We want to sell a set of four small cordless desk lamps that people play with as much as light a room with. Each lamp has a jointed arm and head that you pose by hand, and it stays where you leave it. It's a warm 0.9 W glow, not a reading light. Buyers are design shops and people who want something on the desk that looks alive. We'd make about 25 sets a year. It sells at the upper end, so looks count for more than the last bit of cost.

Each lamp runs on its own ordinary 9 V block battery (6LR61, up to 26.5 x 17.5 x 48.5 mm), changed without tools, and should last about four hours. The four must stand in a row no more than 400 mm long, each at most 150 mm wide and 550 mm high when stretched up. A set with batteries should stay under 750 g. I want the light source to get at least 220 mm out from the middle of the stand. The arm should go from level on one side, over the top, to level on the other. With the arm level, the head should dip 50 degrees below level on either side, and one way it should fold back at least 140 degrees. It mustn't fall over fully stretched out, even on a desk that's 2 degrees off. Posing and switching with one hand would be lovely.

Expect people to push the head against the end of its travel, say 5 N at the tip. It lives in heated rooms, so bone dry in winter and damper in summer. We're a small woodworking shop with one CNC router. There's no money for moulds, and one person puts everything together.

**Design reasoning**

**Keeping a very light lamp on its feet**

The brief pulls two ways. The light source must get 220 mm out, yet a set may weigh only 750 g, so each lamp gets under 190 g, battery included. Everything past the shoulder tries to tip the stand, so I size the moving parts first.

I take 140 mm from shoulder to elbow and 172 mm from elbow to the tip of the head. That puts the bulb's centre 248 mm from the shoulder. With the shoulder 163 mm up, the lamp stretches to 475 mm.

I want one sheet material for all the structure, and birch plywood suits the router, 4 mm thick for all but two small wedge discs. The head frame comes to about 11 g. In 2 mm aluminium it would weigh about 21 g, and that extra 10 g at 225 mm would add 0.022 N m, enough to tip the lamp I end up with on a desk 2 degrees off.

With the arm straight and level, the strips are 14 g at 70 mm, the elbow hardware 1.6 g at 140 mm and the complete head 16.7 g at 232 mm. That makes about 0.050 N m at the shoulder. A 148 g lamp weighs 1.45 N, so its centre of mass moves 34 mm sideways, and about 36 mm toward the switch side. The foot must be flat beyond that. On a 134 mm foot, R25 corners would leave 42 mm, a margin of only 6. Mine is 140 mm wide, and its R20 corners leave 50 mm of flat each way.

A counterweight would cure the tipping, but at 50 mm behind the shoulder it needs 102 g, and four such lamps weigh about 1000 g. So the 46 g battery is the ballast. Without it and its snap the lamp weighs 99 g and the centre of mass goes out to 51 mm, past the foot. The arm must therefore be raised before the battery is changed.

For the stand I consider a post on a flat base. Its root would be a joint only 4 mm deep, taking every push from 163 mm above. Two upright frames hold the shoulder from both sides, but if they are parallel they stand on only 26 mm and tip at about 5 degrees with the arm up. Leaning them together by 11 degrees puts the contact edges 81 mm apart and makes the stand 89 mm deep. At 13 degrees it would be 101 mm deep and four would no longer fit in 400 mm.

Two small cross plates tie the frames. Their sloping ends set the lean, and 4 mm square tenons locate them. The battery lies level on these plates, through a window in each frame. Its own weight is only 0.45 N, so the snap's leads could drag it out. A 20 x 10 x 3 mm magnet on the switch draws its steel jacket down, and I estimate 2 N to slide it out.

**Joints that hold by rubbing**

Springs that balance the arm are too much machinery for 0.050 N m. Friction will do, wood on wood. With a single-strip arm the elbow would rub on one face and need twice the squeeze, so the arm is two strips with the head between them. Each joint then has two rubbing faces.

At the shoulder the frames lean, and across a 24 mm disc the gap changes by 4.7 mm. A flat washer would touch only at its edge. A wedge disc glued to each frame gives the arm a face square to the axis. The pivot is a bought 5 mm binding post with an M4 screw.

A screw alone would lose its squeeze in winter, so a 13 N/mm wave spring sits under each post's head:

- Shoulder: pressed in by 1.4 mm it gives 18 N. With friction of 0.3 and a mean radius of 8.4 mm, two faces slip at 2 x 0.3 x 18 x 8.4 = 91 N mm, 1.8 times the load.
- Elbow: 0.5 mm gives 6.5 N and about 0.035 N m, against 0.015 N m of weight.
- Dry wood: if the 22.6 mm shoulder stack dries by 4 points at 0.5 % a point, it shrinks 0.45 mm. About 12 N remains, which would hold 0.06 N m, but bending the frames inward takes up some of it. The arm needs 50 / (2 x 0.3 x 8.4) = 10 N, so they may take only 2 N.
- Damp wood: a shoulder set in winter swells back by 0.45 mm, but the post's head stands only 0.4 mm off its seat. It can touch and stiffen the joint, so the 1 mm spring pocket has to become shallower.

The elbow needs a stop, because at 65 degrees toward the lead's side the neck would pinch the lead. A 4 mm beech pin through the head's boss, 8 mm from the axis, runs in a groove in each strip. It stops the head at 62 degrees on that side and at 156 on the other, just before the shade meets the arm. With the arm level little is lost at 62: the head touches the desk at about 69. A push of 5 N at the tip is 0.86 N m, or 108 N on the pin. It bears on 1.5 mm of each strip, so 108 / (2 x 1.5 x 4) = 9 MPa. Beech starts to crush across its grain at about 7 to 10 MPa, so the pin has to be metal, which the model doesn't have yet.

The shoulder has no stop of its own. A straight head meets the desk at 117 degrees from upright. With the head bent up, the arm can go on to the switch paddle or the battery. Whether the paddle takes a 5 N push on the head there has to be worked out; if not, the shoulder needs a stop too.

**Light and wiring**

An LED would run longer, but a 9 V, 0.1 A filament bulb needs no electronics and gives the warm glow directly. It screws into an E10 holder on a tongue inside the head's oval. A band of clear 0.15 mm polyester film, 68 mm across, passes through two slits and stands 28 mm clear of the bulb's glass. Over the bulb goes a clear polycarbonate tube with a round end, 16 mm across, gripped by two O-rings on the holder.

The circuit is battery, resettable fuse, toggle switch and bulb. A thin flat twin leaves under the battery, hangs in a loop of at least 90 mm for the shoulder's swing, and passes through a lug beside each pivot. It then follows the neck to the holder. Hot-melt beads take the pull at the switch.

**Making and putting together**

A hundred lamps a year suits the router. A laser could cut the outlines, but not the sloping wedges, nor blind mortises, spring pockets and stop grooves to an even depth. Tight inside corners are R1.2 for a 2 mm cutter, and the tenons have small reliefs so that they seat. The spacer between the strips comes from the same sheet as the head, so the fork fits whatever the sheet measures. The film is cut flat by laser outside the shop, the stop pin is sawn dowel, and the bulb's tube is sawn from a test tube.

The switch plate is wired on the bench. The arm is glued up on two waxed pins with the head already inside. Plates and frames are glued together, and the shoulder post goes in while that glue is open, so it lines up both frames. Then come the lamp lead, holder, O-rings, bulb, tube, shade and battery. Bulb and battery change by hand and both frictions adjust with a screwdriver at each end of the post. To change a broken head I unsolder the lead, draw the elbow post and spread the strips by 3 mm, which clears the stop pin.

**Against the brief**

- Row, width, height: met, at 359, 140 and 475 mm against 400, 150 and 550.
- Mass: met on estimate, 590 g a set.
- Reach: met, 248 mm to the bulb.
- Arm from level to level: met, 117 degrees each way.
- Head: met, 62 degrees on the worse side against 50, and 156 on the other against 140.
- Standing at full stretch: about 6 degrees of slope by calculation, against 2. The margin is 14 mm, and I test it on the first lamp with the bulb's tube on.
- 5 N at the stop: not shown, as the beech pin may crush. To be tested with a metal one. The same push with the arm on the switch paddle is still to be worked out.
- Holding in dry air: to be tested, since the friction is assumed and the frames' stiffness is left out. I must work that out before release; if it takes more than 2 N, the shoulder needs a stronger spring.
- Damp summer: open until the shoulder's spring pocket is changed.
- Four hours: to be tested. 0.55 Ah / 0.1 A is 5.5 hours on paper, less as the voltage sags.
- Battery without tools: met, with the lamp taken out of the row and its arm raised first.
- One hand: missed. The shoulder slips at 0.09 N m and the stand rights itself with only 1.45 N x 50 mm = 0.07 N m. The switch can also push so light a lamp along, so a second hand steadies it. Raising the arm from 45 degrees is the worst, as its weight adds 0.050 x 0.71 = 0.036 N m. Even with a flat foot 150 mm wide, the elbow is then 308 mm, measured along the arm, from the foot's far end, and a push there tips the lamp with (0.09 + 0.036) x 308 / 140 = 0.28 N m. The arm's weight takes back 0.036, and the rest needs about 1.3 kg a set. Whether the switch still pushes a lamp of that weight along would have to be tried. Is a second hand all right with you, or may the set weigh that much?
- Cost: not costed.

People pose the lamp by its head, and the shade's ends are open. A bare bulb's glass would reach about 75 °C within reach of their fingers. The tube keeps them off it and pulls off by hand for a new bulb. If 0.6 W of the 0.9 W leaves as heat through the tube's 1260 mm² at 14 W/m²K, the tube gets 34 K warmer than the room, about 55 °C. The glass inside it then reaches about 90 °C. Both temperatures need measuring, and so does the pull that takes the tube off. The model doesn't have the 150 mm flat foot or the extra weight that one-handed use would need.

design.py (build123d, millimetres) builds the pieces and their assembly, and ends with product, the parts list, where each made piece names the folder of its shop programs. Its other words: bodies: what moves as one, the first standing still; joins: how the copies of a body hold; joints: a tree, each at 0 in the pose drawn; flexible: thin and springy; stops: copies that meet at the end of a range; cables: drawn only; order: each copy with the way it comes from, and how far; show: about six seconds of the product at work; stands: false if it is held, hung or bolted down; yearly: how many are made in a year; spec: the ratings, loads, sizes and flows of such a product; tools: tool points with their payload. Part 1 of 2:

FILE: design.py
"""Four cordless plywood desk lamps, each posed by hand on two friction pivots, standing foot to foot."""
import math

from build123d import *


# Birch plywood, routed and left bare; its edges are eased by hand sanding, and drawn sharp
PLY = 4  # set to the sheet as measured: the plates, and with them the gap for the arm, follow it
CORNER_R = 1.2  # inside corners, for a 2 mm cutter
RELIEF_R = 0.8  # dog-bone reliefs at the tenons, for a 1.5 mm cutter
LEAD_IN = 0.4  # chamfer at the mouths of holes and the tips of tenons
BOSS_D = 26
PIVOT_HOLE = 5.4  # runs on the 5 mm post
LEAD_HOLE = 2.4

# Frame: sizes down its face from the shoulder axis
LEAN = 11
FRAME_DROP = 166
FRAME_W = 140
FOOT_R = 20
RIM = 12.5
SIDE_SLOPE = 24.5
SHOULDER_DROP = 21
SHOULDER_SLOPE = 35
SHOULDER_R = 6
WAIST_R = 4
PANEL_DROP = 64.5
TENON = 4
TENON_PITCH = 24
TENON_DROP = 53.5
TENON_PLAY = 0.2
WINDOW_PLAY, WINDOW_RISE = 0.6, 0.2  # the battery lies on the plates, so most of its play is above it
RAMP_L, RAMP_H = 3, 1  # lead-in for the battery on the plates' top corners
SEAT_D = 12.5  # seat for the screw head, square to the axis in the leaning frame
SEAT_Y = 11.8  # its floor, from the middle of the stand

# Wedge disc between the leaning frame and the arm
WEDGE_D = 24
WEDGE_T = 3  # on the axis
WEDGE_FLAT = 10  # takes off the feather edge
KEY_L, KEY_W, KEY_H, KEY_RISE = 14, 3.5, 1.2, 6.5  # stub tenon above the axis, which places and clocks the disc on the frame
KEY_PLAY, KEY_DEPTH = 0.2, 1.5  # its blind mortise

# Lower arm
ARM = 140
ARM_W = 12.5
LUG_D = 10
LUG_OUT = 17.5
LUG_SPREAD = 1
LUG_ROOT_R = 2

# Elbow stop: a beech pin through the head's boss runs in a curved groove in each strip
BEND_TO_LUG = 62  # from straight; 3 degrees further the neck would pinch the lead in the lug
BEND_FROM_LUG = 156  # just before the shade would meet the arm
STOP_AT, STOP_D, STOP_L, STOP_HOLE = 8, 4, 7, 4.1
GROOVE_W, GROOVE_DEPTH = 5, 1.8

# Head: sizes along the neck from the elbow axis
NECK_W = 12
OVAL_FROM, OVAL_TO, OVAL_W = 60, 172, 78
EYE_FROM, EYE_TO, EYE_W = 72, 163, 59
TONGUE_TO, TONGUE_TAPER, TONGUE_TIP_W = 87.5, 4.5, 9
NECK_HOLE_AT, TONGUE_HOLE_AT = 17.5, 81
SHADE_AT, SHADE_D, SHADE_H = 120, 68, 45
FILM = 0.15
SLIT_W = 1.6
SLIT_PLAY = 0.4  # the slit's straight part is so much longer than the film is wide
SEAM_AT, SEAM_GAP, TAPE_SWEEP, TAPE_T = 14, 0.3, 15, 0.1  # degrees round the shade, and the thickness of its 9 mm tape

# Binding screws: 5 mm post, M4 thread
HEAD_D, HEAD_RIM, HEAD_H = 12, 0.8, 2.4
SLOT_W, SLOT_DEPTH, SLOT_R = 1.4, 1.6, 30
POST_D, THREAD_D, THREAD_PITCH = 5, 4, 0.7
SHOULDER_POST, ELBOW_POST, POST_THREAD, SCREW_L = 22, 10, 8, 8

# Wave springs under the posts' heads: three turns with shim ends, for an 8 mm bore and a 5 mm shaft
SPRING_D, SPRING_WALL, SPRING_FREE = 7.8, 0.8, 2.8
SPRING_RATE = 13  # newtons a millimetre; both pivots take the same spring
SHOULDER_SPRING, ELBOW_SPRING = 1.4, 2.3  # heights as the screws set them
POCKET_D, SHOULDER_POCKET, ELBOW_POCKET = 8.2, 1, 1.9
SPRING_BITE = 0.2  # each is drawn as a plain ring, so far into the head that it presses on

# 9 V block battery, IEC 6LR61, and its snap
BATTERY_W, BATTERY_T, BATTERY_L, BATTERY_R = 26.5, 17.5, 46.2, 2.2
JACKET_T, JACKET_RIM, JACKET_SEAM = 0.6, 1.5, 0.3
BATTERY_DROP = 36.2
BATTERY_END_Y = 20
POLE_PITCH, POLE_H, STUD_D, STUD_NECK, STUD_HEAD_H, SOCKET_D = 12.7, 2.3, 5.8, 5.2, 1.2, 8.6
SNAP_L, SNAP_W, SNAP_T, SNAP_GAP = 26, 13.5, 5, 0.6
SNAP_NOSE_L, SNAP_NOSE_W = 2, 4.6
SNAP_BORDER, SNAP_PANEL = 1.8, 0.3
SNAP_WALL, SNAP_ROOM, RIVET_D = 0.9, 1.8, 2

# Magnet on top of the switch, just under the battery: it draws the steel jacket onto the plates with about 7 N,
# so the battery, which weighs 0.45 N, takes about 2 N to slide out
MAGNET_L, MAGNET_W, MAGNET_T = 20, 10, 3

# Paddle toggle switch, M12 bush with one flat; the paddle is 10.7 across its corners, and passes the nut's 10.9 core
SWITCH_DROP = 55
BUSH_D, BUSH_PITCH, BUSH_L, BUSH_BORE = 12, 1, 8, 8.4
BUSH_FLAT, BUSH_PLAY = 5.2, 0.2  # the flat, from the axis, keeps the switch from turning in its hole
CASE_L, CASE_W, CASE_H = 28, 14, 12
TAG_PITCH, TAG_W, TAG_T, TAG_L, TAG_HOLE = 16, 4.8, 0.5, 6, 1.8
NUT_AF, NUT_H = 15, 3.5
LEVER_PIVOT, LEVER_L, LEVER_THROW = 5, 34, 24
LEVER_NECK_D, LEVER_NECK_L, PADDLE_FROM, PADDLE_W, PADDLE_TIP_W, PADDLE_T, PADDLE_CROWN = 6, 5, 20, 10.5, 10, 3.6, 2
NOTCH_Y, NOTCH_W, NOTCH_DEPTH = 12, 2.6, 2.8  # way for the lamp lead in the switch plate

# E10 holder and bulb (IEC 60061 E10: 9.5 over the thread, pitch 1.81)
E10_D, E10_PITCH = 9.5, 1.81
INSULATOR_D, INSULATOR_T = 9, 1.4
SHELL_TURNS, SHELL_WALL, SHELL_RIB = 7, 0.2, 0.3  # the rolled thread is a helix, drawn as rings
STRIP_T, STRIP_W, STRIP_DROP = 0.3, 3, 6
CONTACT_D, CONTACT_H = 3, 2.6
FILLET_H = 3.5  # of the glue under the holder, on each face of the tongue
CAP_L, CAP_TIP, GLOBE_D, BULB_L = 13, 1.5, 11, 23

# Clear tube that keeps fingers off the bulb's glass; two O-rings on the holder's ribs grip it, and it pulls off by hand
TUBE_D, TUBE_BORE, TUBE_L = 16, 14, 25
GRIP_RIBS = (1, 5)  # counted from 0 at the holder's base

# Leads
CORE_D = 0.8  # the lamp lead is one flat twin, drawn as its two cores
SNAP_LEAD_D = 1.4
BEND_R = 3
SLEEVE_D, SLEEVE_L = 2.6, 6
BEAD_W, BEAD_T, BEAD_H, BEAD_R = 9.4, 6.5, 8, 1  # hot-melt strain relief round the splices, on the back of the switch
PLUG_H, PLUG_BORE = 2.4, 1.8  # and round the lamp lead in its notch

# Resettable fuse, radial
FUSE_D, FUSE_T, FUSE_DROP = 7.4, 3, 49.5
FUSE_PITCH, FUSE_WIRE, FUSE_LEG = 5.1, 0.5, 9

# The four lamps stand free of each other. Front to back: sideways shift, turn on the desk, arm and head from the level, seen from the front
ROW_PITCH = 90
LAMPS = [(0, 180, -25.7, -14.2), (7, 180, 16, 20.5), (0, 0, 41, 77), (0, 0, 89, 90.5)]
SHOULDER_SWING = 117  # each way from upright, until the straight head lies on the desk; with the head bent up, the arm goes on to the paddle or the battery

# Sizes that follow
SIN, COS, TAN = (f(math.radians(LEAN)) for f in (math.sin, math.cos, math.tan))
ARM_FACE = 1.5 * PLY
FRAME_GAP = ARM_FACE + WEDGE_T
FRAME_MID = FRAME_GAP + PLY / 2 / COS
SHOULDER_Z = FRAME_DROP * COS + PLY / 2 * SIN
WINDOW_H = (BATTERY_T + WINDOW_PLAY + PLY * SIN) / COS
PLATE_TOP = BATTERY_DROP + BATTERY_T / 2
PLATE_BOTTOM = PANEL_DROP * COS + PLY / 2 * SIN
PLATE_X = (TENON_PITCH - PLY) / 2
MORTISE = TENON + TENON_PLAY
MORTISES = [(side * TENON_PITCH / 2, -TENON_DROP) for side in (-1, 1)]
DOG_BONE = 0.7 * RELIEF_R  # each relief just takes in its corner
PIVOTS = [(0, 0), (ARM, 0)]
LUGS = [(-LUG_SPREAD, -LUG_OUT), (ARM + LUG_SPREAD, -LUG_OUT)]
HEAD_HOLES = [(NECK_HOLE_AT, 0), (TONGUE_HOLE_AT, 0)]
CASE_BACK = CASE_H - PLATE_X
TAG_X = CASE_BACK + TAG_L / 2
SLEEVE_DROP = FUSE_DROP + FUSE_LEG
SPLICE_Y = (TAG_PITCH - TAG_HOLE + FUSE_WIRE) / 2 - FUSE_PITCH  # the fuse's other leg lies in the eye of the switch's terminal
NOTCH_Z = NOTCH_W / 2 - NOTCH_DEPTH - PLATE_TOP
SLIT_Y = math.sqrt((SHADE_D / 2 - FILM) ** 2 - (PLY / 2) ** 2) + SLIT_W / 2  # the closed band hugs the slits' inner walls, which centre it
SLIT_L = SHADE_H + SLIT_PLAY
TAG_SLOPE = (NECK_W - TONGUE_TIP_W) / 2 / TONGUE_TAPER
GRIP_AT = [INSULATOR_T + STRIP_T + (rib + 0.5) * E10_PITCH for rib in GRIP_RIBS]
SNAP_Z = POLE_H + SNAP_GAP
SNAP_LEAD_Z = SNAP_Z + SNAP_WALL + SNAP_ROOM / 2
ON_BASE = (Align.CENTER, Align.CENTER, Align.MIN)
UNDER_TOP = (Align.CENTER, Align.CENTER, Align.MAX)


def near(vertices, *spots):
    """The vertex nearest to each spot."""
    return [vertices.sort_by_distance((x, y, 0))[0] for x, y in spots]


def flank(radius, drop):
    """Half the width, at that drop, of the sloping side that leaves a foot corner of that radius."""
    slope = math.radians(SIDE_SLOPE)
    return FRAME_W / 2 - FOOT_R + radius / math.cos(slope) - (FRAME_DROP - FOOT_R - drop) * math.tan(slope)


def frame_outline():
    shoulder = flank(FOOT_R, SHOULDER_DROP)
    foot = flank(FOOT_R, FRAME_DROP)
    apex = shoulder * math.tan(math.radians(SHOULDER_SLOPE)) - SHOULDER_DROP
    with BuildSketch() as outline:
        Polygon((-foot, -FRAME_DROP), (foot, -FRAME_DROP), (shoulder, -SHOULDER_DROP), (0, apex), (-shoulder, -SHOULDER_DROP), align=None)
        fillet(outline.vertices().group_by(Axis.Y)[0], FOOT_R)
        fillet(near(outline.vertices(), (shoulder, -SHOULDER_DROP), (-shoulder, -SHOULDER_DROP)), SHOULDER_R)
        Circle(BOSS_D / 2)
        fillet(outline.vertices().filter_by_position(Axis.Y, -BOSS_D / 2, -1), WAIST_R)
    return outline.sketch


def frame_opening():
    radius, bottom = FOOT_R - RIM, FRAME_DROP - RIM
    low, high = flank(radius, bottom), flank(radius, PANEL_DROP)
    with BuildSketch() as opening:
        Polygon((-low, -bottom), (low, -bottom), (high, -PANEL_DROP), (-high, -PANEL_DROP), align=None)
        fillet(opening.vertices().group_by(Axis.Y)[0], radius)
        fillet(opening.vertices().group_by(Axis.Y)[-1], CORNER_R)
    return opening.sketch


def frame_window():
    with BuildSketch() as window:  # takes the 6LR61 battery, lying level through the leaning frame
        with Locations((0, (WINDOW_RISE - BATTERY_DROP) / COS)):
            RectangleRounded(BATTERY_W + WINDOW_PLAY, WINDOW_H, CORNER_R)
    return window.sketch


def key_mortise():
    with BuildSketch() as mortise:
        with Locations((0, KEY_RISE + PLY / 2 * TAN)):
            SlotOverall(KEY_L + KEY_PLAY, KEY_W + KEY_PLAY)
    return mortise.sketch


def make_frame():
    """Inner face on z = 0; the shoulder axis passes the middle of the sheet at x = y = 0."""
    outline, opening, window, mortise = frame_outline(), frame_opening(), frame_window(), key_mortise()
    seat = Plane((0, 0, PLY / 2), x_dir=(1, 0, 0), z_dir=(0, -SIN, COS)).offset(SEAT_Y - FRAME_MID)
    with BuildPart() as frame:
        with BuildSketch():
            add(outline)
            add([opening, window], mode=Mode.SUBTRACT)
            with Locations(*MORTISES):
                Rectangle(MORTISE, MORTISE, mode=Mode.SUBTRACT)
                with GridLocations(MORTISE - 2 * DOG_BONE, MORTISE - 2 * DOG_BONE, 2, 2):
                    Circle(RELIEF_R, mode=Mode.SUBTRACT)
        extrude(amount=PLY)
        extrude(mortise, amount=KEY_DEPTH, dir=(0, 0, 1), mode=Mode.SUBTRACT)
        with Locations(seat):
            Cylinder(SEAT_D / 2, PLY, align=ON_BASE, mode=Mode.SUBTRACT)
        with Locations(seat.offset(-SHOULDER_POCKET)):
            Cylinder(POCKET_D / 2, PLY, align=ON_BASE, mode=Mode.SUBTRACT)
            CounterSinkHole(PIVOT_HOLE / 2, PIVOT_HOLE / 2 + LEAD_IN, depth=2 * PLY, counter_sink_angle=90)
    return frame.part


def plate_outline():
    """The trapezoid that sets the frames' lean, about the switch's axis, with a tenon square to each frame."""

    def edge(drop, side=1):
        return side * (FRAME_GAP + drop * TAN), SWITCH_DROP - drop

    root = Location(edge(TENON_DROP * COS + PLY / 2 * SIN), LEAN)
    corner, top = edge(PLATE_TOP)
    with BuildSketch() as outline:
        Polygon((0, edge(PLATE_BOTTOM)[1]), edge(PLATE_BOTTOM), edge(PLATE_TOP + RAMP_H), (corner - RAMP_L, top), (0, top), align=None)
        with Locations(root):
            Rectangle(2 * PLY, TENON)
        chamfer(outline.vertices().sort_by(Axis.X)[-2:], LEAD_IN)
        with Locations(root):
            with Locations((DOG_BONE, TENON / 2 + DOG_BONE), (DOG_BONE, -TENON / 2 - DOG_BONE)):
                Circle(RELIEF_R, mode=Mode.SUBTRACT)
        mirror(about=Plane.YZ)
    return outline.sketch


def make_cross_plate():
    outline = plate_outline()
    with BuildPart() as plate:
        extrude(outline, amount=PLY, dir=(0, 0, 1))
    return plate.part


def notched_plate_outline():
    plain = plate_outline()
    with BuildSketch() as outline:
        add(plain)
        with Locations((NOTCH_Y, SWITCH_DROP - PLATE_TOP)):
            SlotOverall(2 * NOTCH_DEPTH, NOTCH_W, rotation=90, mode=Mode.SUBTRACT)  # the lamp lead leaves here, under the battery
    return outline.sketch


def bush_section(play=0):
    """The switch's M12 bush with its flat at -x, or with play the hole for it."""
    with BuildSketch() as section:
        Circle((BUSH_D + play) / 2)
        with Locations((-BUSH_FLAT - play / 2, 0)):
            Rectangle(BUSH_D, BUSH_D, align=(Align.MAX, Align.CENTER), mode=Mode.SUBTRACT)
    return section.sketch


def make_switch_plate():
    outline, hole = notched_plate_outline(), bush_section(BUSH_PLAY)
    with BuildPart() as plate:
        extrude(outline, amount=PLY, dir=(0, 0, 1))
        extrude(hole, amount=PLY, dir=(0, 0, 1), mode=Mode.SUBTRACT)
    return plate.part


def wedge_outline():
    with BuildSketch() as outline:
        Circle(WEDGE_D / 2)
        with Locations((0, WEDGE_FLAT)):
            Rectangle(WEDGE_D, WEDGE_D, align=(Align.CENTER, Align.MIN), mode=Mode.SUBTRACT)
    return outline.sketch


def make_wedge_disc():
    """The face that the arm rubs on lies on z = 0; the sloping face, with its stub tenon, is glued to the frame."""
    outline = wedge_outline()
    slope = Plane((0, 0, WEDGE_T), x_dir=(1, 0, 0), z_dir=(0, SIN, COS))
    with BuildPart() as disc:
        extrude(outline, amount=2 * WEDGE_T, dir=(0, 0, 1))
        split(bisect_by=slope, keep=Keep.BOTTOM)
        with BuildSketch(slope):
            with Locations((0, KEY_RISE)):
                SlotOverall(KEY_L, KEY_W)
        extrude(amount=KEY_H)
        chamfer(disc.faces().filter_by(slope).sort_by(Axis(slope.origin, slope.z_dir))[-1].edges(), LEAD_IN)
        with Locations(-Plane.XY):
            CounterSinkHole(PIVOT_HOLE / 2, PIVOT_HOLE / 2 + LEAD_IN, counter_sink_angle=90)
    return disc.part


def bore(spots, diameter, top=PLY):
    """Through holes with a lead-in, in the part being built."""
    with Locations(*[(x, y, top) for x, y in spots]):
        CounterSinkHole(diameter / 2, diameter / 2 + LEAD_IN, counter_sink_angle=90)


def make_spacer_disc():
    with BuildPart() as disc:
        Cylinder(BOSS_D / 2, PLY, align=ON_BASE)
        bore([(0, 0)], PIVOT_HOLE)
    return disc.part


def strip_outline(lugs):
    with BuildSketch() as outline:
        with Locations((ARM / 2, 0)):
            Rectangle(ARM, ARM_W)
        with Locations(*PIVOTS):
            Circle(BOSS_D / 2)
        fillet([v for v in outline.vertices() if abs(abs(v.Y) - ARM_W / 2) < 0.01], CORNER_R)
        if lugs:
            with Locations(*lugs):
                Circle(LUG_D / 2)
            fillet(outline.vertices().filter_by_position(Axis.Y, -BOSS_D / 2, -BOSS_D / 2 + 1), LUG_ROOT_R)
    return outline.sketch


def stop_groove():
    """About the elbow; the pin meets its ends at the two limits of the bend."""
    overrun = 2 * math.degrees(math.asin((GROOVE_W - STOP_D) / 4 / STOP_AT))
    with BuildLine() as track:
        CenterArc(PIVOTS[1], STOP_AT, overrun - BEND_TO_LUG, BEND_TO_LUG + BEND_FROM_LUG - 2 * overrun)
    with BuildSketch() as groove:
        SlotArc(track.edge(), GROOVE_W)
    return groove.sketch


def make_plain_strip():
    """The outer face, with the pocket for the elbow's spring, is on top."""
    outline, groove = strip_outline([]), stop_groove()
    with BuildPart() as strip:
        extrude(outline, amount=PLY, dir=(0, 0, 1))
        extrude(groove, amount=GROOVE_DEPTH, dir=(0, 0, 1), mode=Mode.SUBTRACT)
        with Locations((*PIVOTS[1], PLY)):
            Cylinder(POCKET_D / 2, ELBOW_POCKET, align=UNDER_TOP, mode=Mode.SUBTRACT)
        bore(PIVOTS[:1], PIVOT_HOLE)
        bore(PIVOTS[1:], PIVOT_HOLE, PLY - ELBOW_POCKET)
    return strip.part


def make_lug_strip():
    """The face toward the head is on top."""
    outline, groove = strip_outline(LUGS), stop_groove()
    with BuildPart() as strip:
        extrude(outline, amount=PLY, dir=(0, 0, 1))
        with BuildSketch(Plane.XY.offset(PLY)):
            add(groove)
        extrude(amount=-GROOVE_DEPTH, mode=Mode.SUBTRACT)
        bore(PIVOTS, PIVOT_HOLE)
        with Locations(*LUGS):
            Hole(LEAD_HOLE / 2)
    return strip.part


def head_outline():
    with BuildSketch() as outline:
        Circle(BOSS_D / 2)
        with Locations((EYE_FROM / 2, 0)):
            Rectangle(EYE_FROM, NECK_W)
        with Locations(((OVAL_FROM + OVAL_TO) / 2, 0)):
            SlotOverall(OVAL_TO - OVAL_FROM, OVAL_W)
        fillet([v for v in outline.vertices() if abs(abs(v.Y) - NECK_W / 2) < 0.01], CORNER_R)
    return outline.sketch


def head_eye():
    """The opening of the oval, with the bulb's tongue standing into it."""
    half = [(OVAL_FROM, NECK_W / 2), (TONGUE_TO - TONGUE_TAPER, NECK_W / 2), (TONGUE_TO, TONGUE_TIP_W / 2)]
    with BuildSketch() as eye:
        with Locations(((EYE_FROM + EYE_TO) / 2, 0)):
            SlotOverall(EYE_TO - EYE_FROM, EYE_W)
        Polygon(*[(x, -y) for x, y in half], *half[::-1], align=None, mode=Mode.SUBTRACT)
        fillet(eye.vertices().group_by(Axis.X)[0], CORNER_R)
    return eye.sketch


def make_head_frame():
    outline, eye = head_outline(), head_eye()
    with BuildPart() as head:
        with BuildSketch():
            add(outline)
            add(eye, mode=Mode.SUBTRACT)
            with Locations((SHADE_AT, SLIT_Y), (SHADE_AT, -SLIT_Y)):
                SlotCenterToCenter(SLIT_L, SLIT_W, mode=Mode.SUBTRACT)
        extrude(amount=PLY)
        bore([(0, 0)], PIVOT_HOLE)
        bore([(STOP_AT, 0)], STOP_HOLE)
        bore(HEAD_HOLES, LEAD_HOLE)
    return head.part


def make_stop_pin():
    with BuildPart() as pin:
        Cylinder(STOP_D / 2, STOP_L)
    return pin.part


def curved_band(outer, thickness, height, start, sweep):
    """A film bent about z, from the angle start through sweep."""
    with BuildPart() as band:
        with BuildSketch(Plane.XZ.rotated((0, 0, start))):
            with Locations((outer - thickness / 2, 0)):
                Rectangle(thickness, height)
        revolve(axis=Axis.Z, revolution_arc=sweep)
    return band.part


def make_shade():
    """A plain band of film, threaded flat through both slits and closed beside the rim; the ends of the slits keep it in place."""
    return curved_band(SHADE_D / 2, FILM, SHADE_H, SEAM_AT + SEAM_GAP / 2, 360 - SEAM_GAP)


def make_seam_tape():
    return curved_band(SHADE_D / 2 - FILM, TAPE_T, SHADE_H, SEAM_AT - TAPE_SWEEP / 2, TAPE_SWEEP)


def binding_screw(diameter, length, thread_depth=0):
    """Either half of a binding screw: a slotted dome on z = 0, the shank toward -z."""
    with BuildPart() as half:
        with BuildSketch(Plane.XZ):
            with BuildLine():
                Polyline((0, HEAD_H), (0, -length), (diameter / 2 - 0.3, -length), (diameter / 2, 0.3 - length), (diameter / 2, 0), (HEAD_D / 2, 0), (HEAD_D / 2, HEAD_RIM))
                TangentArc((0, HEAD_H), (HEAD_D / 2, HEAD_RIM), tangent=(1, 0))
            make_face()
        revolve(axis=Axis.Z)
        with Locations((0, 0, HEAD_H - SLOT_DEPTH + SLOT_R)):
            Cylinder(SLOT_R, SLOT_W, rotation=(90, 0, 0), mode=Mode.SUBTRACT)
        if thread_depth:
            with Locations((0, 0, -length)):
                Cylinder(THREAD_D / 2, thread_depth, align=ON_BASE, mode=Mode.SUBTRACT)
    return half.part


def make_shoulder_post():
    return binding_screw(POST_D, SHOULDER_POST, POST_THREAD)


def make_elbow_post():
    return binding_screw(POST_D, ELBOW_POST, POST_THREAD)


def make_pivot_screw():
    return binding_screw(THREAD_D, SCREW_L)


def wave_spring(height):
    with BuildPart() as spring:
        Cylinder(SPRING_D / 2, height + SPRING_BITE, align=ON_BASE)
        Hole(SPRING_D / 2 - SPRING_WALL)
    return spring.part


def make_shoulder_spring():
    return wave_spring(SHOULDER_SPRING)


def make_elbow_spring():
    return wave_spring(ELBOW_SPRING)


def make_battery():
    """The terminal end lies on z = 0."""
    with BuildPart() as battery:
        with BuildSketch():
            RectangleRounded(BATTERY_W, BATTERY_T, BATTERY_R)
        extrude(amount=-BATTERY_L)
        fillet(battery.edges().group_by(Axis.Z)[0] + battery.edges().group_by(Axis.Z)[-1], JACKET_T)
        with BuildSketch(Plane.XY.offset(-BATTERY_L), Plane.XY.offset(-JACKET_T)):  # both end plates lie inside the jacket's rolled rims
            RectangleRounded(BATTERY_W - 2 * JACKET_RIM, BATTERY_T - 2 * JACKET_RIM, BATTERY_R - 1)
        extrude(amount=JACKET_T, mode=Mode.SUBTRACT)
        with Locations((BATTERY_W / 2, 0, 0)):  # the jacket's seam
            Box(2 * JACKET_SEAM, JACKET_SEAM, BATTERY_L, align=UNDER_TOP, mode=Mode.SUBTRACT)
        with Locations((POLE_PITCH / 2, 0, POLE_H)):  # plus: a stud with a neck
            Cylinder(STUD_NECK / 2, POLE_H + JACKET_T, align=UNDER_TOP)
            Cylinder(STUD_D / 2, STUD_HEAD_H, align=UNDER_TOP)
        with BuildSketch(Plane.XY.offset(-JACKET_T)):
            with Locations((-POLE_PITCH / 2, 0)):  # minus: a six-sided socket
                RegularPolygon(SOCKET_D / 2, 6)
                Circle(STUD_D / 2, mode=Mode.SUBTRACT)
        extrude(amount=POLE_H + JACKET_T)
    return battery.part


def make_battery_magnet():
    with BuildPart() as magnet:
        Box(MAGNET_L, MAGNET_W, MAGNET_T, align=ON_BASE)
        fillet(magnet.edges(), 0.3)
    return magnet.part


def make_battery_snap():
    """In the battery's coordinates; the leads leave through the nose at -x."""
    with BuildPart() as shell:
        with BuildSketch(Plane.XY.offset(SNAP_Z)):
            SlotOverall(SNAP_L, SNAP_W)
        extrude(amount=SNAP_T)
        fillet(shell.edges().group_by(Axis.Z)[-1], 1.2)
        with BuildSketch(Plane.XY.offset(SNAP_Z + SNAP_T)):  # a sunk panel in its back
            SlotOverall(SNAP_L - 2 * SNAP_BORDER, SNAP_W - 2 * SNAP_BORDER)
        extrude(amount=-SNAP_PANEL, mode=Mode.SUBTRACT)
        with Locations((-SNAP_L / 2, 0, SNAP_LEAD_Z)):
            Box(2 * SNAP_NOSE_L, SNAP_NOSE_W, SNAP_ROOM + 2 * SNAP_WALL)
            Box(4 * SNAP_NOSE_L, 2 * SNAP_LEAD_D + 0.4, SNAP_ROOM, mode=Mode.SUBTRACT)
        with BuildSketch(Plane.XY.offset(SNAP_LEAD_Z)):
            SlotOverall(SNAP_L - 2 * SNAP_WALL, SNAP_W - 2 * SNAP_WALL)
        extrude(amount=SNAP_ROOM / 2, both=True, mode=Mode.SUBTRACT)
        with GridLocations(POLE_PITCH, 0, 2, 1):
            Cylinder(RIVET_D / 2, SNAP_LEAD_Z, align=ON_BASE, mode=Mode.SUBTRACT)
    return shell.part


def make_snap_socket():
    """Slit in four; its lips close behind the head of the battery's stud."""
    lip = POLE_H - STUD_HEAD_H
    with BuildPart() as socket:
        with Locations((0, 0, SNAP_Z)):
            Cylinder(STUD_D / 2 + 0.4, SNAP_Z - lip / 2, align=UNDER_TOP)
            Cylinder(RIVET_D / 2, SNAP_WALL + SNAP_ROOM, align=ON_BASE)
        with Locations((0, 0, POLE_H)):
            Cylinder(STUD_NECK / 2, POLE_H, align=UNDER_TOP, mode=Mode.SUBTRACT)
            Cylinder(STUD_D / 2, STUD_HEAD_H, align=UNDER_TOP, mode=Mode.SUBTRACT)
            for turn in (0, 90):
                Box(SOCKET_D, 0.6, POLE_H, rotation=(0, 0, turn), align=UNDER_TOP, mode=Mode.SUBTRACT)
    return socket.part


def make_snap_stud():
    with BuildPart() as stud:
        with Locations((0, 0, SNAP_Z)):
            Cylinder(STUD_D / 2, POLE_H, align=UNDER_TOP)
            Cylinder(RIVET_D / 2, SNAP_WALL + SNAP_ROOM, align=ON_BASE)
        chamfer(stud.edges().group_by(Axis.Z)[0], LEAD_IN)
    return stud.part


def make_switch_body():
    """The case seats behind the plate on z = 0; the lever swings along x."""
    bush = bush_section()
    with BuildPart() as body:
        with BuildSketch():
            RectangleRounded(CASE_L, CASE_W, 1.5)
        extrude(amount=-CASE_H)
        with BuildSketch():
            add(bush, rotation=180)
        extrude(amount=BUSH_L)
        chamfer(body.edges().group_by(Axis.Z)[-1], 0.5)
        with Locations((0, 0, LEVER_PIVOT)):
            Sphere(BUSH_BORE / 2, mode=Mode.SUBTRACT)
            Cylinder(BUSH_BORE / 2 - 0.2, BUSH_L, align=ON_BASE, mode=Mode.SUBTRACT)
    return body.part


def make_switch_terminal():
    with BuildPart() as tag:
        with BuildSketch(Plane.XZ):
            Rectangle(TAG_W, TAG_L)
            Circle(TAG_HOLE / 2, mode=Mode.SUBTRACT)
        extrude(amount=TAG_T / 2, both=True)
    return tag.part


def make_switch_lever():
    """About its pivot: a ball, a round neck that flares, and a flat paddle."""
    corner = LEVER_L - PADDLE_CROWN
    with BuildPart() as lever:
        with BuildSketch(Plane.YZ) as paddle:
            with BuildLine():
                Polyline((-PADDLE_TIP_W / 2, corner), (-PADDLE_W / 2, PADDLE_FROM), (PADDLE_W / 2, PADDLE_FROM), (PADDLE_TIP_W / 2, corner))
                ThreePointArc((PADDLE_TIP_W / 2, corner), (0, LEVER_L), (-PADDLE_TIP_W / 2, corner))
            make_face()
            fillet(paddle.vertices().filter_by_position(Axis.Y, corner - 0.1, corner + 0.1), 2)
        extrude(amount=PADDLE_T / 2, both=True)
        fillet([e for e in lever.edges() if e.center().Z > PADDLE_FROM + 1 and abs(e.center().X) > 1], 1)
        paddle_root = lever.faces().sort_by(Axis.Z)[0]
        neck = Cylinder(LEVER_NECK_D / 2, LEVER_NECK_L, align=ON_BASE)
        loft([neck.faces().sort_by(Axis.Z)[-1], paddle_root])
        Sphere(BUSH_BORE / 2 - 0.05)
    return lever.part


def make_switch_nut():
    with BuildPart() as nut:
        with BuildSketch():
            RegularPolygon(NUT_AF / 2, 6, major_radius=False)
        extrude(amount=NUT_H)
        Cone(BUSH_D / 2 + NUT_H + 0.8, BUSH_D / 2 + 0.8, NUT_H, align=ON_BASE, mode=Mode.INTERSECT)
        Hole(BUSH_D / 2)
    return nut.part


def solder_tag(side, level, start):
    """Section of a holder's tag: out from start at that level, then down along the tongue's taper."""
    knee = TONGUE_TIP_W / 2 + 0.05
    foot = knee + STRIP_DROP * TAG_SLOPE
    points = [(start, level), (knee, level), *([(knee, 0)] if level else []), (foot, -STRIP_DROP), (foot + STRIP_T, -STRIP_DROP), (knee + STRIP_T, 0), (knee + STRIP_T, level + STRIP_T), (start, level + STRIP_T)]
    with BuildSketch(Plane.XZ) as section:
        Polygon(*[(side * x, z) for x, z in points[::-side]], align=None)
    return section.sketch


def make_holder_shell():
    """The holder stands on the tongue's end at z = 0; its rolled thread shows as ribs."""
    tag = solder_tag(1, INSULATOR_T, CONTACT_D)
    outer, floor = E10_D / 2 + SHELL_WALL, INSULATOR_T + STRIP_T
    top = floor + SHELL_TURNS * E10_PITCH
    with BuildPart() as shell:
        with BuildSketch(Plane.XZ):
            with BuildLine():
                Polyline((outer, top), (E10_D / 2, top), (E10_D / 2, floor), (CONTACT_D, floor), (CONTACT_D, INSULATOR_T), (outer, INSULATOR_T), (outer, floor))
                for turn in range(SHELL_TURNS):
                    z = floor + turn * E10_PITCH
                    ThreePointArc((outer, z), (outer + SHELL_RIB, z + E10_PITCH / 2), (outer, z + E10_PITCH))
            make_face()
        revolve(axis=Axis.Z)
        extrude(tag, amount=STRIP_W / 2, both=True)
    return shell.part


def make_holder_contact():
    tag = solder_tag(-1, 0, 0)
    with BuildPart() as contact:
        Cylinder(CONTACT_D / 2, CONTACT_H, align=ON_BASE)
        extrude(tag, amount=STRIP_W / 2, both=True)
    return contact.part


def make_holder_insulator():
    with BuildPart() as insulator:
        Cylinder(INSULATOR_D / 2, INSULATOR_T, align=ON_BASE)
        Hole(CONTACT_D / 2)
        Box(INSULATOR_D, STRIP_W, STRIP_T, align=(Align.MAX, Align.CENTER, Align.MIN), mode=Mode.SUBTRACT)
    return insulator.part


def make_holder_fillet():
    """Glue between the holder's base and one face of the tongue."""
    with BuildPart() as glue:
        Cone(PLY / 2, INSULATOR_D / 2, FILLET_H, align=UNDER_TOP)
        split(bisect_by=Plane.XZ.offset(PLY / 2))
    return glue.part


def make_bulb_cap():
    """The bulb's foot contact lies on z = 0."""
    with BuildPart() as cap:
        Cylinder(E10_D / 2, CAP_L, align=ON_BASE)
        chamfer(cap.edges().group_by(Axis.Z)[0], CAP_TIP)
    return cap.part


def make_bulb_glass():
    with BuildPart() as glass:
        with Locations((0, 0, BULB_L - GLOBE_D / 2)):
            Sphere(GLOBE_D / 2)
        split(bisect_by=Plane.XY.offset(CAP_L))
    return glass.part


def make_bulb_tube():
    """In the bulb's coordinates; its round end is concentric with the globe."""
    outer, inner, middle = TUBE_D / 2, TUBE_BORE / 2, BULB_L - GLOBE_D / 2
    mouth = middle + outer - TUBE_L
    with BuildPart() as tube:
        with BuildSketch(Plane.XZ):
            with BuildLine():
                Line((0, middle + inner), (0, middle + outer))
                TangentArc((0, middle + outer), (outer, middle), tangent=(1, 0))
                Polyline((outer, middle), (outer, mouth), (inner, mouth), (inner, middle))
                TangentArc((0, middle + inner), (inner, middle), tangent=(1, 0))
            make_face()
        revolve(axis=Axis.Z)
    return tube.part


def make_grip_ring():
    """An O-ring, drawn as squeezed between the crest of a rib and the tube."""
    crest = E10_D / 2 + SHELL_WALL + SHELL_RIB
    with BuildPart() as ring:
        Torus((TUBE_BORE / 2 + crest) / 2, (TUBE_BORE / 2 - crest) / 2)
    return ring.part


def make_splice_sleeve():
    with BuildPart() as sleeve:
        Cylinder(SLEEVE_D / 2, SLEEVE_L)
        Hole(SNAP_LEAD_D / 2)
    return sleeve.part


def make_fuse():
    """A dipped disc about x, its two legs toward -z."""
    with BuildPart() as fuse:
        Cylinder(FUSE_D / 2, FUSE_T, rotation=(0, 90, 0))
        fillet(fuse.edges().filter_by(GeomType.CIRCLE), FUSE_T / 4)
        with GridLocations(0, FUSE_PITCH, 1, 2):
            Cylinder(FUSE_WIRE / 2, FUSE_LEG, align=UNDER_TOP)
    return fuse.part


def make_splice_bead():
    """About the middle between the sleeves' upper ends; its flat side lies on the back of the switch."""
    with BuildPart() as bead:
        with Locations((CASE_BACK - TAG_X, 0, 0)):
            Box(BEAD_T, BEAD_W, BEAD_H, align=(Align.MIN, Align.CENTER, Align.MAX))
        fillet(bead.edges().group_by(Axis.X)[-1] + bead.edges().filter_by(Axis.X), BEAD_R)
        with GridLocations(0, 2 * SPLICE_Y, 1, 2):
            Cylinder(SLEEVE_D / 2, SLEEVE_L, align=UNDER_TOP, mode=Mode.SUBTRACT)
            Hole(SNAP_LEAD_D / 2)
    return bead.part


def make_notch_bead():
    """About the lamp lead, through the switch plate; it stops short of the battery."""
    with BuildPart() as bead:
        with BuildSketch():
            Circle(NOTCH_W / 2)
            Rectangle(NOTCH_W, NOTCH_W, align=(Align.CENTER, Align.MIN))
            with Locations((0, PLUG_H - NOTCH_W / 2)):
                Rectangle(NOTCH_W, NOTCH_W, align=(Align.CENTER, Align.MIN), mode=Mode.SUBTRACT)
            Circle(PLUG_BORE / 2, mode=Mode.SUBTRACT)
        extrude(amount=PLY)
    return bead.part


# Places in one lamp, about the middle of its shoulder: the battery's terminals and the lugs toward -y, the switch toward -x
TO_FRONT, TO_BACK = Rot(90, 0, 0), Rot(-90, 0, 0)
HALF_TURNS = [Rot(0, 0, 0), Rot(0, 0, 180)]
FRAME = Pos(0, -FRAME_MID, 0) * Rot(90 - LEAN, 0, 0) * Pos(0, 0, -PLY / 2)
WEDGE = Pos(0, -ARM_FACE, 0) * TO_FRONT
CROSS_PLATE = Location(Plane((PLATE_X, 0, -SWITCH_DROP), x_dir=(0, 1, 0), z_dir=(1, 0, 0)))
SWITCH_PLATE = Pos(-TENON_PITCH, 0, 0) * CROSS_PLATE
SWITCH = Location(Plane((-PLATE_X, 0, -SWITCH_DROP), x_dir=(0, -1, 0), z_dir=(-1, 0, 0)))
LEVER = SWITCH * Pos(0, 0, LEVER_PIVOT) * Rot(0, -LEVER_THROW / 2, 0)
MAGNET = SWITCH * Pos(0, CASE_W / 2, -CASE_H / 2) * TO_BACK
BATTERY = Pos(0, BATTERY_END_Y - BATTERY_L, -BATTERY_DROP) * TO_FRONT
PLUS, MINUS = (BATTERY * Pos(side * POLE_PITCH / 2, 0, 0) for side in (1, -1))
TERMINALS = [SWITCH * Pos(side * TAG_PITCH / 2, 0, -CASE_H - TAG_L / 2) for side in (1, -1)]
FUSE = Pos(TAG_X, -SPLICE_Y - FUSE_PITCH / 2, -FUSE_DROP)
SLEEVES = [Pos(TAG_X, side * SPLICE_Y, -SLEEVE_DROP) for side in (-1, 1)]
SPLICE_BEAD = Pos(TAG_X, 0, SLEEVE_L / 2 - SLEEVE_DROP)
NOTCH_BEAD = SWITCH_PLATE * Pos(NOTCH_Y, NOTCH_Z + SWITCH_DROP, 0)
SHOULDER_FLOOR, ELBOW_FLOOR = SEAT_Y - SHOULDER_POCKET, ARM_FACE - ELBOW_POCKET
STOP_PIN = Pos(STOP_AT, 0, 0) * TO_BACK
HOLDER = Pos(TONGUE_TO, 0, 0) * Rot(0, 90, 0)
BULB = HOLDER * Pos(0, 0, CONTACT_H)
SHADE = Pos(SHADE_AT, 0, 0) * Rot(0, 90, 0)
ROW = range(len(LAMPS))


def layer(n):
    """A sheet of the arm's stack: -1 the lug strip, 0 the spacer or the head, 1 the plain strip."""
    return Pos(0, (n - 0.5) * PLY, 0) * TO_BACK


def own_angles(i):
    """Arm and head from the level, seen from that lamp's terminal side."""
    _, turn, arm_angle, head_angle = LAMPS[i]
    return (180 - arm_angle, 180 - head_angle) if turn else (arm_angle, head_angle)


def stand(i):
    return Pos(LAMPS[i][0], i * ROW_PITCH, SHOULDER_Z) * Rot(0, 0, LAMPS[i][1])


def arm(i):
    return stand(i) * Rot(0, -own_angles(i)[0], 0)


def elbow(i):
    return arm(i) * Pos(ARM, 0, 0)


def head(i):
    return elbow(i) * Rot(0, own_angles(i)[0] - own_angles(i)[1], 0)


def pivots(i):
    """Each pivot's place, and how far from its middle the screw's head bears."""
    return [(stand(i), SEAT_Y), (elbow(i), ARM_FACE)]

if __name__ == "__main__":
    frame, cross_plate, switch_plate, wedge_disc = make_frame(), make_cross_plate(), make_switch_plate(), make_wedge_disc()
    lug_strip, plain_strip, spacer_disc, head_frame = make_lug_strip(), make_plain_strip(), make_spacer_disc(), make_head_frame()
    shade, seam_tape, stop_pin, battery_magnet = make_shade(), make_seam_tape(), make_stop_pin(), make_battery_magnet()
    shoulder_post, elbow_post, pivot_screw = make_shoulder_post(), make_elbow_post(), make_pivot_screw()
    shoulder_spring, elbow_spring = make_shoulder_spring(), make_elbow_spring()
    battery, battery_snap, snap_socket, snap_stud = make_battery(), make_battery_snap(), make_snap_socket(), make_snap_stud()
    switch_body, switch_terminal, switch_lever, switch_nut = make_switch_body(), make_switch_terminal(), make_switch_lever(), make_switch_nut()
    holder_shell, holder_contact, holder_insulator = make_holder_shell(), make_holder_contact(), make_holder_insulator()
    holder_fillet, bulb_cap, bulb_glass = make_holder_fillet(), make_bulb_cap(), make_bulb_glass()
    bulb_tube, grip_ring = make_bulb_tube(), make_grip_ring()
    fuse, splice_sleeve, splice_bead, notch_bead = make_fuse(), make_splice_sleeve(), make_splice_bead(), make_notch_bead()
    assembly = Compound(children=[
        *[stand(i) * turn * FRAME * frame for i in ROW for turn in HALF_TURNS],  # Frame
        *[stand(i) * turn * WEDGE * wedge_disc for i in ROW for turn in HALF_TURNS],  # Wedge disc
        *[stand(i) * CROSS_PLATE * cross_plate for i in ROW],  # Cross plate
        *[stand(i) * SWITCH_PLATE * switch_plate for i in ROW],  # Switch plate
        *[arm(i) * layer(-1) * lug_strip for i in ROW],  # Lug strip
        *[arm(i) * layer(0) * spacer_disc for i in ROW],  # Spacer disc
        *[arm(i) * layer(1) * plain_strip for i in ROW],  # Plain strip
        *[head(i) * layer(0) * head_frame for i in ROW],  # Head frame
        *[head(i) * STOP_PIN * stop_pin for i in ROW],  # Stop pin
        *[head(i) * SHADE * shade for i in ROW],  # Shade
        *[head(i) * SHADE * seam_tape for i in ROW],  # Seam tape
        *[stand(i) * Pos(0, SHOULDER_FLOOR + SHOULDER_SPRING, 0) * TO_BACK * shoulder_post for i in ROW],  # Shoulder post
        *[elbow(i) * Pos(0, ELBOW_FLOOR + ELBOW_SPRING, 0) * TO_BACK * elbow_post for i in ROW],  # Elbow post
        *[place * Pos(0, -face, 0) * TO_FRONT * pivot_screw for i in ROW for place, face in pivots(i)],  # Pivot screw
        *[stand(i) * Pos(0, SHOULDER_FLOOR, 0) * TO_BACK * shoulder_spring for i in ROW],  # Shoulder spring
        *[elbow(i) * Pos(0, ELBOW_FLOOR, 0) * TO_BACK * elbow_spring for i in ROW],  # Elbow spring
        *[stand(i) * MAGNET * battery_magnet for i in ROW],  # Battery magnet
        *[stand(i) * BATTERY * battery for i in ROW],  # Battery
        *[stand(i) * BATTERY * battery_snap for i in ROW],  # Battery snap
        *[stand(i) * PLUS * snap_socket for i in ROW],  # Snap socket
        *[stand(i) * MINUS * snap_stud for i in ROW],  # Snap stud
        *[stand(i) * SWITCH * switch_body for i in ROW],  # Switch body
        *[stand(i) * place * switch_terminal for i in ROW for place in TERMINALS],  # Switch terminal
        *[stand(i) * LEVER * switch_lever for i in ROW],  # Switch lever
        *[stand(i) * SWITCH * Pos(0, 0, PLY) * switch_nut for i in ROW],  # Switch nut
        *[stand(i) * FUSE * fuse for i in ROW],  # Fuse
        *[stand(i) * place * splice_sleeve for i in ROW for place in SLEEVES],  # Splice sleeve
        *[stand(i) * SPLICE_BEAD * splice_bead for i in ROW],  # Splice bead
        *[stand(i) * NOTCH_BEAD * notch_bead for i in ROW],  # Notch bead
        *[head(i) * HOLDER * holder_shell for i in ROW],  # Holder shell
        *[head(i) * HOLDER * holder_contact for i in ROW],  # Holder contact
        *[head(i) * HOLDER * holder_insulator for i in ROW],  # Holder insulator
        *[head(i) * HOLDER * turn * holder_fillet for i in ROW for turn in HALF_TURNS],  # Holder fillet
        *[head(i) * BULB * bulb_cap for i in ROW],  # Bulb cap
        *[head(i) * BULB * bulb_glass for i in ROW],  # Bulb glass
        *[head(i) * BULB * bulb_tube for i in ROW],  # Bulb tube
        *[head(i) * HOLDER * Pos(0, 0, z) * grip_ring for i in ROW for z in GRIP_AT],  # Grip ring
    ])


def spot(place, x=0, y=0, z=0):
    return (place * Pos(x, y, z)).position


def way(place, x, y, z):
    return (spot(place, x, y, z) - place.position).normalized()


def listed(vector):
    return [round(v, 4) for v in vector]


def course(stations):
    """Stations (body, place, point, direction) as bodies, points and directions; with no direction a lead runs on smoothly."""
    points = [spot(place, *point) for _, place, point, _ in stations]
    ways = [way(place, *direction) if direction else ((points[k + 1] - points[k]).normalized() + (points[k] - points[k - 1]).normalized()).normalized()
            for k, (_, place, _, direction) in enumerate(stations)]
    return [(station[0], point, direction) for station, point, direction in zip(stations, points, ways)]


def cable(diameter, finish, run):
    return {"d": diameter, "finish": finish, "through": [[body, listed(point), listed(direction)] for body, point, direction in run]}


def sides(run, side):
    """Which way a flat twin's width lies at each station, carried along without twist."""
    found = [side]
    for (_, _, before), (_, _, after) in zip(run, run[1:]):
        found.append((found[-1] - (before + after) * (found[-1].dot(after) / (1 + before.dot(after)))).normalized())
    return found


# How each lamp's lead hangs between the stand and the shoulder lug: 90 long at least, for the shoulder's whole swing
SHOULDER_LOOPS = [
    [(-33, 9, -48), (-38, -1, -41), (-21, -7, -24)],
    [(-35, 14, -48), (-41, -1, -37), (-27, -10, -21)],
    [(-33, 8, -48), (-41, 1, -33), (-27, -8, -5)],
    [(-27, 8, -47), (-27, -15, -32), (-20, -24, -8)],
]
# The twin's two cores behind the switch, where they pass round the magnet
FROM_SWITCH = [((TAG_X, TAG_PITCH / 2, -SWITCH_DROP), (0, 0.6, 1)), ((TAG_X, NOTCH_Y + CORE_D / 2, NOTCH_Z - BEND_R), (0, 0, 1))]
FROM_SPLICE = [((TAG_X, SPLICE_Y, -SLEEVE_DROP), (0, 0, 1)), ((TAG_X, SPLICE_Y, NOTCH_Z - BEND_R), (0, 0, 1)),
               ((TAG_X, SPLICE_Y + BEND_R, NOTCH_Z), (0, 1, 0)), ((TAG_X, NOTCH_Y - CORE_D / 2 - BEND_R, NOTCH_Z), (0, 1, 0))]


def lamp_leads(i):
    """The flat twin from the switch and the splice, through both lugs and the neck, to the holder's tags."""
    base, lower, upper = ("stands", stand(i)), (f"arm {i + 1}", arm(i)), (f"head {i + 1}", head(i))
    (first, _), (second, _) = LUGS
    lug_z, skin, stand_off = LUG_OUT, PLY / 2, PLY / 2 + BEND_R - 1
    to_elbow = course([
        (*base, (TAG_X - BEND_R, NOTCH_Y, NOTCH_Z), (-1, 0, 0)),
        (*base, (-PLATE_X - PLY - 2, NOTCH_Y, NOTCH_Z), (-1, 0, 0)),
        *[(*base, point, None) for point in SHOULDER_LOOPS[i]],
        (*lower, (first, -ARM_FACE + 0.5, lug_z), (0, 1, 0)),
        (*lower, (first, -skin - 1, lug_z), (0, 1, 0)),
        (*lower, (first + BEND_R, 0, lug_z), (1, 0, 0)),
        (*lower, (0.6 * ARM, -1, lug_z - 4.5), (1, 0, 0)),
        (*lower, (second - LUG_D, 0, lug_z), (1, 0, 0)),
        (*lower, (second - BEND_R, 0, lug_z), (1, 0, 0)),
    ])
    to_tongue = course([
        (*lower, (second - BEND_R, 0, lug_z), (1, 0, 0)),
        (*lower, (second, -skin - 1, lug_z), (0, -1, 0)),
        (*lower, (second, -ARM_FACE + 0.5, lug_z), (0, -1, 0)),
        (*lower, (second + 2, -ARM_FACE - 8, lug_z - 6), None),
        (*upper, (6, -ARM_FACE - 12, -4), None),
        (*upper, (NECK_HOLE_AT - 3, -ARM_FACE - 6, -4), None),
        (*upper, (NECK_HOLE_AT, -skin, 0), (0, 1, 0)),
        (*upper, (NECK_HOLE_AT, skin - 1, 0), (0, 1, 0)),
        (*upper, (NECK_HOLE_AT + BEND_R, stand_off, 0), (1, 0, 0)),
        (*upper, (TONGUE_HOLE_AT - BEND_R, stand_off, 0), (1, 0, 0)),
        (*upper, (TONGUE_HOLE_AT, skin - 1, 0), (0, -1, 0)),
    ])
    flat = way(arm(i), 0, 0, 1)
    run = to_elbow + to_tongue[1:]
    widths = sides(to_elbow[::-1], flat)[::-1] + sides(to_tongue, flat)[1:]
    if widths[0].dot(way(stand(i), 0, 1, 0)) * widths[-1].dot(way(head(i), 0, 0, 1)) < 0:  # half a twist along the arm brings the switched core to the centre contact
        span = len(to_elbow) - 3
        widths[:span + 1] = [-width for width in widths[:span]] + [widths[span].cross(run[span][2])]
    cores = []
    for core in (1, -1):
        tag = math.copysign(1, core * widths[-1].dot(way(head(i), 0, 0, 1)))
        tag_z = tag * (TONGUE_TIP_W / 2 + STRIP_DROP * TAG_SLOPE + STRIP_T + CORE_D / 2)
        start = course([(*base, *station) for station in (FROM_SWITCH if tag > 0 else FROM_SPLICE)])
        end = course([
            (*upper, (TONGUE_HOLE_AT, 0.6 - skin, tag * CORE_D / 2), (0, -1, 0)),
            (*upper, (TONGUE_HOLE_AT, -stand_off, tag * (BEND_R + CORE_D / 2)), (0, 0, tag)),
            (*upper, (TONGUE_TO - STRIP_DROP, 0, tag_z + tag * 0.1), (0.2, 1, 0)),
        ])
        middle = [(body, point + width * (core * CORE_D / 2), direction) for (body, point, direction), width in zip(run, widths)]
        cores.append(cable(CORE_D, "black plastic", start + middle + end))
    return cores


def snap_leads(i):
    """Red from the plus contact to the fuse, black from the minus contact to the splice, in a loop under the frame's top panel."""
    base, snap = ("stands", stand(i)), ("stands", stand(i) * BATTERY * Pos(0, 0, SNAP_LEAD_Z))
    y, pole, apart = spot(BATTERY, z=SNAP_LEAD_Z).Y, POLE_PITCH / 2, SNAP_LEAD_D / 2
    red = [(pole - RIVET_D / 2, -apart), (-pole, -apart - RIVET_D / 2), (-SNAP_L / 2, -apart), (-SNAP_L / 2 - SNAP_NOSE_L, -apart)]
    black = [(-pole - RIVET_D / 2, apart), (-SNAP_L / 2 - SNAP_NOSE_L, apart)]
    return [cable(SNAP_LEAD_D, finish, course([
        *[(*snap, point, (-1, 0, 0)) for point in in_snap],
        (*base, (-25 - 2 * out, y - 1, -52), (0, 0, -1)),
        (*base, (-17 - 2 * out, y + 2, -66 - 2 * out), None),
        (*base, (-4, -19 + 3 * out, -72 - 3 * out), None),
        (*base, (TAG_X, end_y, -PLATE_BOTTOM), (0, 0, 1)),
        (*base, (TAG_X, end_y, -SLEEVE_DROP), (0, 0, 1)),
    ])) for finish, in_snap, out, end_y in (("red plastic", red, 0, -SPLICE_Y), ("black plastic", black, 1, SPLICE_Y))]


def copies(i, *names):
    return [f"{name}-{i + 1}" for name in names]


def pair(i, name):
    """The two copies in lamp i: the side of the battery's terminals then the far side, or shoulder then elbow."""
    return f"{name}-{2 * i + 1}", f"{name}-{2 * i + 2}"


def lamp_bodies(i):
    return {
        f"arm {i + 1}": copies(i, "Lug strip", "Spacer disc", "Plain strip", "Elbow post", "Elbow spring") + [pair(i, "Pivot screw")[1]],
        f"head {i + 1}": copies(i, "Head frame", "Stop pin", "Shade", "Seam tape", "Holder shell", "Holder contact", "Holder insulator", "Bulb cap", "Bulb glass", "Bulb tube") + list(pair(i, "Holder fillet")) + list(pair(i, "Grip ring")),
        f"lever {i + 1}": copies(i, "Switch lever"),
    }


def lamp_joins(i):
    frames = pair(i, "Frame")
    return [
        *[[plate, frame, "glue"] for plate in copies(i, "Cross plate", "Switch plate") for frame in frames],
        *[[wedge, frame, "glue"] for wedge, frame in zip(pair(i, "Wedge disc"), frames)],
        *[[*copies(i, "Spacer disc", strip), "glue"] for strip in ("Lug strip", "Plain strip")],
        *[[*copies(i, f"Holder {part}", "Head frame"), "glue"] for part in ("insulator", "shell", "contact")],
        *[[glue, other, "glue"] for glue in pair(i, "Holder fillet") for other in copies(i, "Holder insulator", "Head frame")],
        [*copies(i, "Stop pin", "Head frame"), "glue"],
        [*copies(i, "Fuse"), pair(i, "Switch terminal")[0], "solder"],
        [*copies(i, "Splice bead", "Switch body"), "glue"],
        [*copies(i, "Battery magnet", "Switch body"), "glue"],
        [*copies(i, "Notch bead", "Switch plate"), "glue"],
        [*copies(i, "Seam tape", "Shade"), "glue"],
        *[[ring, other, "snap"] for ring in pair(i, "Grip ring") for other in copies(i, "Holder shell", "Bulb tube")],  # stretched over the ribs and squeezed by the tube
        *[[*copies(i, contact, "Battery snap"), "stake"] for contact in ("Snap socket", "Snap stud")],
        [*copies(i, "Snap socket", "Battery"), "snap"],  # the stud snaps into the battery's own socket likewise, and is drawn as a plain fit
        *[[*copies(i, "Battery", plate), "rests"] for plate in ("Cross plate", "Switch plate")],
        [*copies(i, "Battery", "Battery magnet"), "magnet"],
    ]


def to_pose(i, arm_angle, bend):
    """Joint values that bring lamp i's arm to that angle from the level and bend its head so far, seen from the front."""
    return {f"shoulder {i + 1}": round(arm_angle - LAMPS[i][2], 1), f"elbow {i + 1}": round(bend - LAMPS[i][3] + LAMPS[i][2], 1)}


def elbow_range(i):
    """A lamp that is turned half round has its lugs on the clockwise side."""
    bends = (-BEND_TO_LUG, BEND_FROM_LUG) if LAMPS[i][1] else (-BEND_FROM_LUG, BEND_TO_LUG)
    return [to_pose(i, 90, bend)[f"elbow {i + 1}"] for bend in bends]


def lamp_joints(i):
    """Each pivot rubs wood on wood on two faces. Its screw sets the wave spring to 18 N at the shoulder and 6.5 N at the elbow:
    the joints then slip at 0.09 and 0.035 N m, against 0.050 and 0.015 N m of weight with the arm level. By calculation they still hold when the wood has dried, which is to be tested.
    The stand rights itself with 0.07 N m, so one hand steadies it while the other moves the shoulder."""
    n = i + 1
    upright, straight = to_pose(i, 90, 0).values()
    return [
        {"name": f"shoulder {n}", "type": "hinge", "on": "stands", "moves": f"arm {n}", "at": listed(stand(i).position), "axis": [0, -1, 0],
         "range": [upright - SHOULDER_SWING, upright + SHOULDER_SWING], "after": {f"elbow {n}": straight}, "holds_by": [pair(i, "Wedge disc")[0], f"Lug strip-{n}"]},
        {"name": f"elbow {n}", "type": "hinge", "on": f"arm {n}", "moves": f"head {n}", "at": listed(elbow(i).position), "axis": [0, -1, 0],
         "range": elbow_range(i), "after": {f"shoulder {n}": upright}, "holds_by": copies(i, "Head frame", "Lug strip")},
        {"name": f"switch {n}", "type": "hinge", "on": "stands", "moves": f"lever {n}", "at": listed(spot(stand(i) * LEVER)), "axis": listed(way(stand(i) * LEVER, 0, 1, 0)),
         "range": [0, LEVER_THROW], "holds_by": copies(i, "Switch lever", "Switch body")},
    ]


def lamp_order(i):
    n = i + 1
    frames, wedges, screws = (pair(i, name) for name in ("Frame", "Wedge disc", "Pivot screw"))

    def put(names, place, direction, travel):
        return {"put": names, "from": listed(way(place, *direction)), "travel": travel}

    def pivot(k, joint):
        return [put(copies(i, f"{joint} spring"), stand(i), (0, 1, 0), 10), put(copies(i, f"{joint} post"), stand(i), (0, 1, 0), 30), put([screws[k]], stand(i), (0, -1, 0), 15)]

    def over_lever(face, height, sense):
        """The way off the bush and along the tilted lever, for a piece that lies so far above the case; the switch itself goes the other way."""
        lift, switch = BUSH_L - face + 0.2, stand(i) * SWITCH
        aside = (face + height / 2 + lift - LEVER_PIVOT) * math.tan(math.radians(LEVER_THROW / 2))
        moves = [way(switch, 0, 0, 1) * lift, way(switch, -1, 0, 0) * aside, way(stand(i) * LEVER, 0, 0, 1) * (LEVER_L + 5)]
        return [listed(move * sense) for move in moves]

    front, back = (stand(i) * turn * FRAME for turn in HALF_TURNS)
    return [
        # All wiring of the stand is done here, on the bench, with the lamp lead's far end left free. The snap's leads are spliced and sleeved
        # in the open, and only then are the fuse and the other core soldered into the switch's terminals
        {"group": f"switch unit {n}", "steps": [
            {"put": copies(i, "Switch plate")},
            {"put": [*copies(i, "Switch body", "Switch lever"), *pair(i, "Switch terminal")], "path": over_lever(0, PLY, -1)},
            {"put": copies(i, "Switch nut"), "path": over_lever(PLY, NUT_H, 1)},
            put(copies(i, "Fuse"), stand(i), (0, 0, 1), 10),
            put(list(pair(i, "Splice sleeve")), stand(i), (0, 0, -1), 20),
            {"put": copies(i, "Splice bead", "Notch bead"), "in_place": "poured"},  # from a glue gun, and drawn as even blocks
            put(copies(i, "Battery magnet"), stand(i), (0, 0, 1), 10)]},
        {"group": f"far frame {n}", "steps": [{"put": [frames[1]]}, put([wedges[1]], back, (0, 0, -1), 10)]},
        {"group": f"head unit {n}", "steps": [{"put": copies(i, "Head frame")}, put(copies(i, "Stop pin"), stand(i), (0, 1, 0), 10)]},
        # Strips and spacer are glued up on two waxed 5.3 pins of the bench, which stand in their pivot holes
        {"group": f"arm unit {n}", "steps": [
            {"put": copies(i, "Lug strip")},
            put(copies(i, "Spacer disc"), stand(i), (0, 1, 0), 10),
            put([f"@head unit {n}"], stand(i), (0, 1, 0), 15),
            put(copies(i, "Plain strip"), stand(i), (0, 1, 0), 10),
            *pivot(1, "Elbow")]},
        {"group": f"lamp {n}", "steps": [
            {"put": [frames[0]]},
            put([wedges[0]], front, (0, 0, -1), 10),
            put([f"@switch unit {n}"], front, (0, 0, -1), 15),
            put(copies(i, "Cross plate"), front, (0, 0, -1), 15),
            put([f"@far frame {n}"], back, (0, 0, 1), 15),
            put([f"@arm unit {n}"], stand(i), (0, 0, 1), 40),
            *pivot(0, "Shoulder"),  # while the glue in the mortises is still open: the post brings both frames into line
            # The lamp lead is now threaded through lugs, neck and tongue, and soldered to the loose holder before that is glued on
            put(copies(i, "Holder shell", "Holder contact", "Holder insulator"), head(i), (1, 0, 0), 10),
            {"put": list(pair(i, "Holder fillet")), "in_place": "poured"},
            put(list(pair(i, "Grip ring")), head(i), (1, 0, 0), 15),
            put(copies(i, "Bulb cap", "Bulb glass"), head(i), (1, 0, 0), 20),
            put(copies(i, "Bulb tube"), head(i), (1, 0, 0), 25),
            {"put": copies(i, "Shade"), "in_place": "threaded"},
            put(copies(i, "Seam tape"), head(i) * SHADE, (-1, 0, 0), 10),
            put(copies(i, "Battery"), stand(i), (0, -1, 0), 55),
            put(copies(i, "Battery snap", "Snap socket", "Snap stud"), stand(i), (0, -1, 0), 10)]},
        {"put": [f"@lamp {n}"], "from": [1, 0, 0], "travel": 200},
    ]


def fan(*poses):
    return {joint: value for i, pose in enumerate(poses) for joint, value in to_pose(i, *pose).items()}


def routed(folder):
    return {"folder": folder, "material": "plywood", "finish": "plywood"}


def bought(name, material, finish, grams, *threads):
    return {"bought": name, "material": material, "finish": finish, "grams": grams, **({"threads": list(threads)} if threads else {})}


def thread(male, diameter, pitch, start, end):
    return {"male": male, "d": diameter, "pitch": pitch, "from": [0, 0, start], "to": [0, 0, end]}


SPRING_NAME = f"wave spring, 3 turns with shim ends, for bore 8 and shaft 5, free height {SPRING_FREE}, {SPRING_RATE} N/mm"
SNAP_NAME = "9 V battery snap clip, hard shell, 150 mm leads"
SWITCH_NAME = "paddle toggle switch M12 with flat, on-off, SPST, 12 V 10 A"
HOLDER_NAME = "lamp holder E10 with solder tags, 24 V 1 A"
BULB_NAME = "filament bulb E10, clear globe 11 mm, 9 V 0.1 A 0.9 W"

product = {
    "name": "Cordless desk lamps, row of four",
    "yearly": 25,
    "pieces": {
        "Frame": routed("frame"),
        "Wedge disc": routed("wedge_disc"),
        "Cross plate": routed("cross_plate"),
        "Switch plate": routed("switch_plate"),
        "Lug strip": routed("lug_strip"),
        "Spacer disc": routed("spacer_disc"),
        "Plain strip": routed("plain_strip"),
        "Head frame": routed("head_frame"),
        "Stop pin": {"folder": "stop_pin", "material": "beech", "finish": "beech"},
        "Shade": {"folder": "shade", "material": "PET", "finish": "clear", "flexible": True},
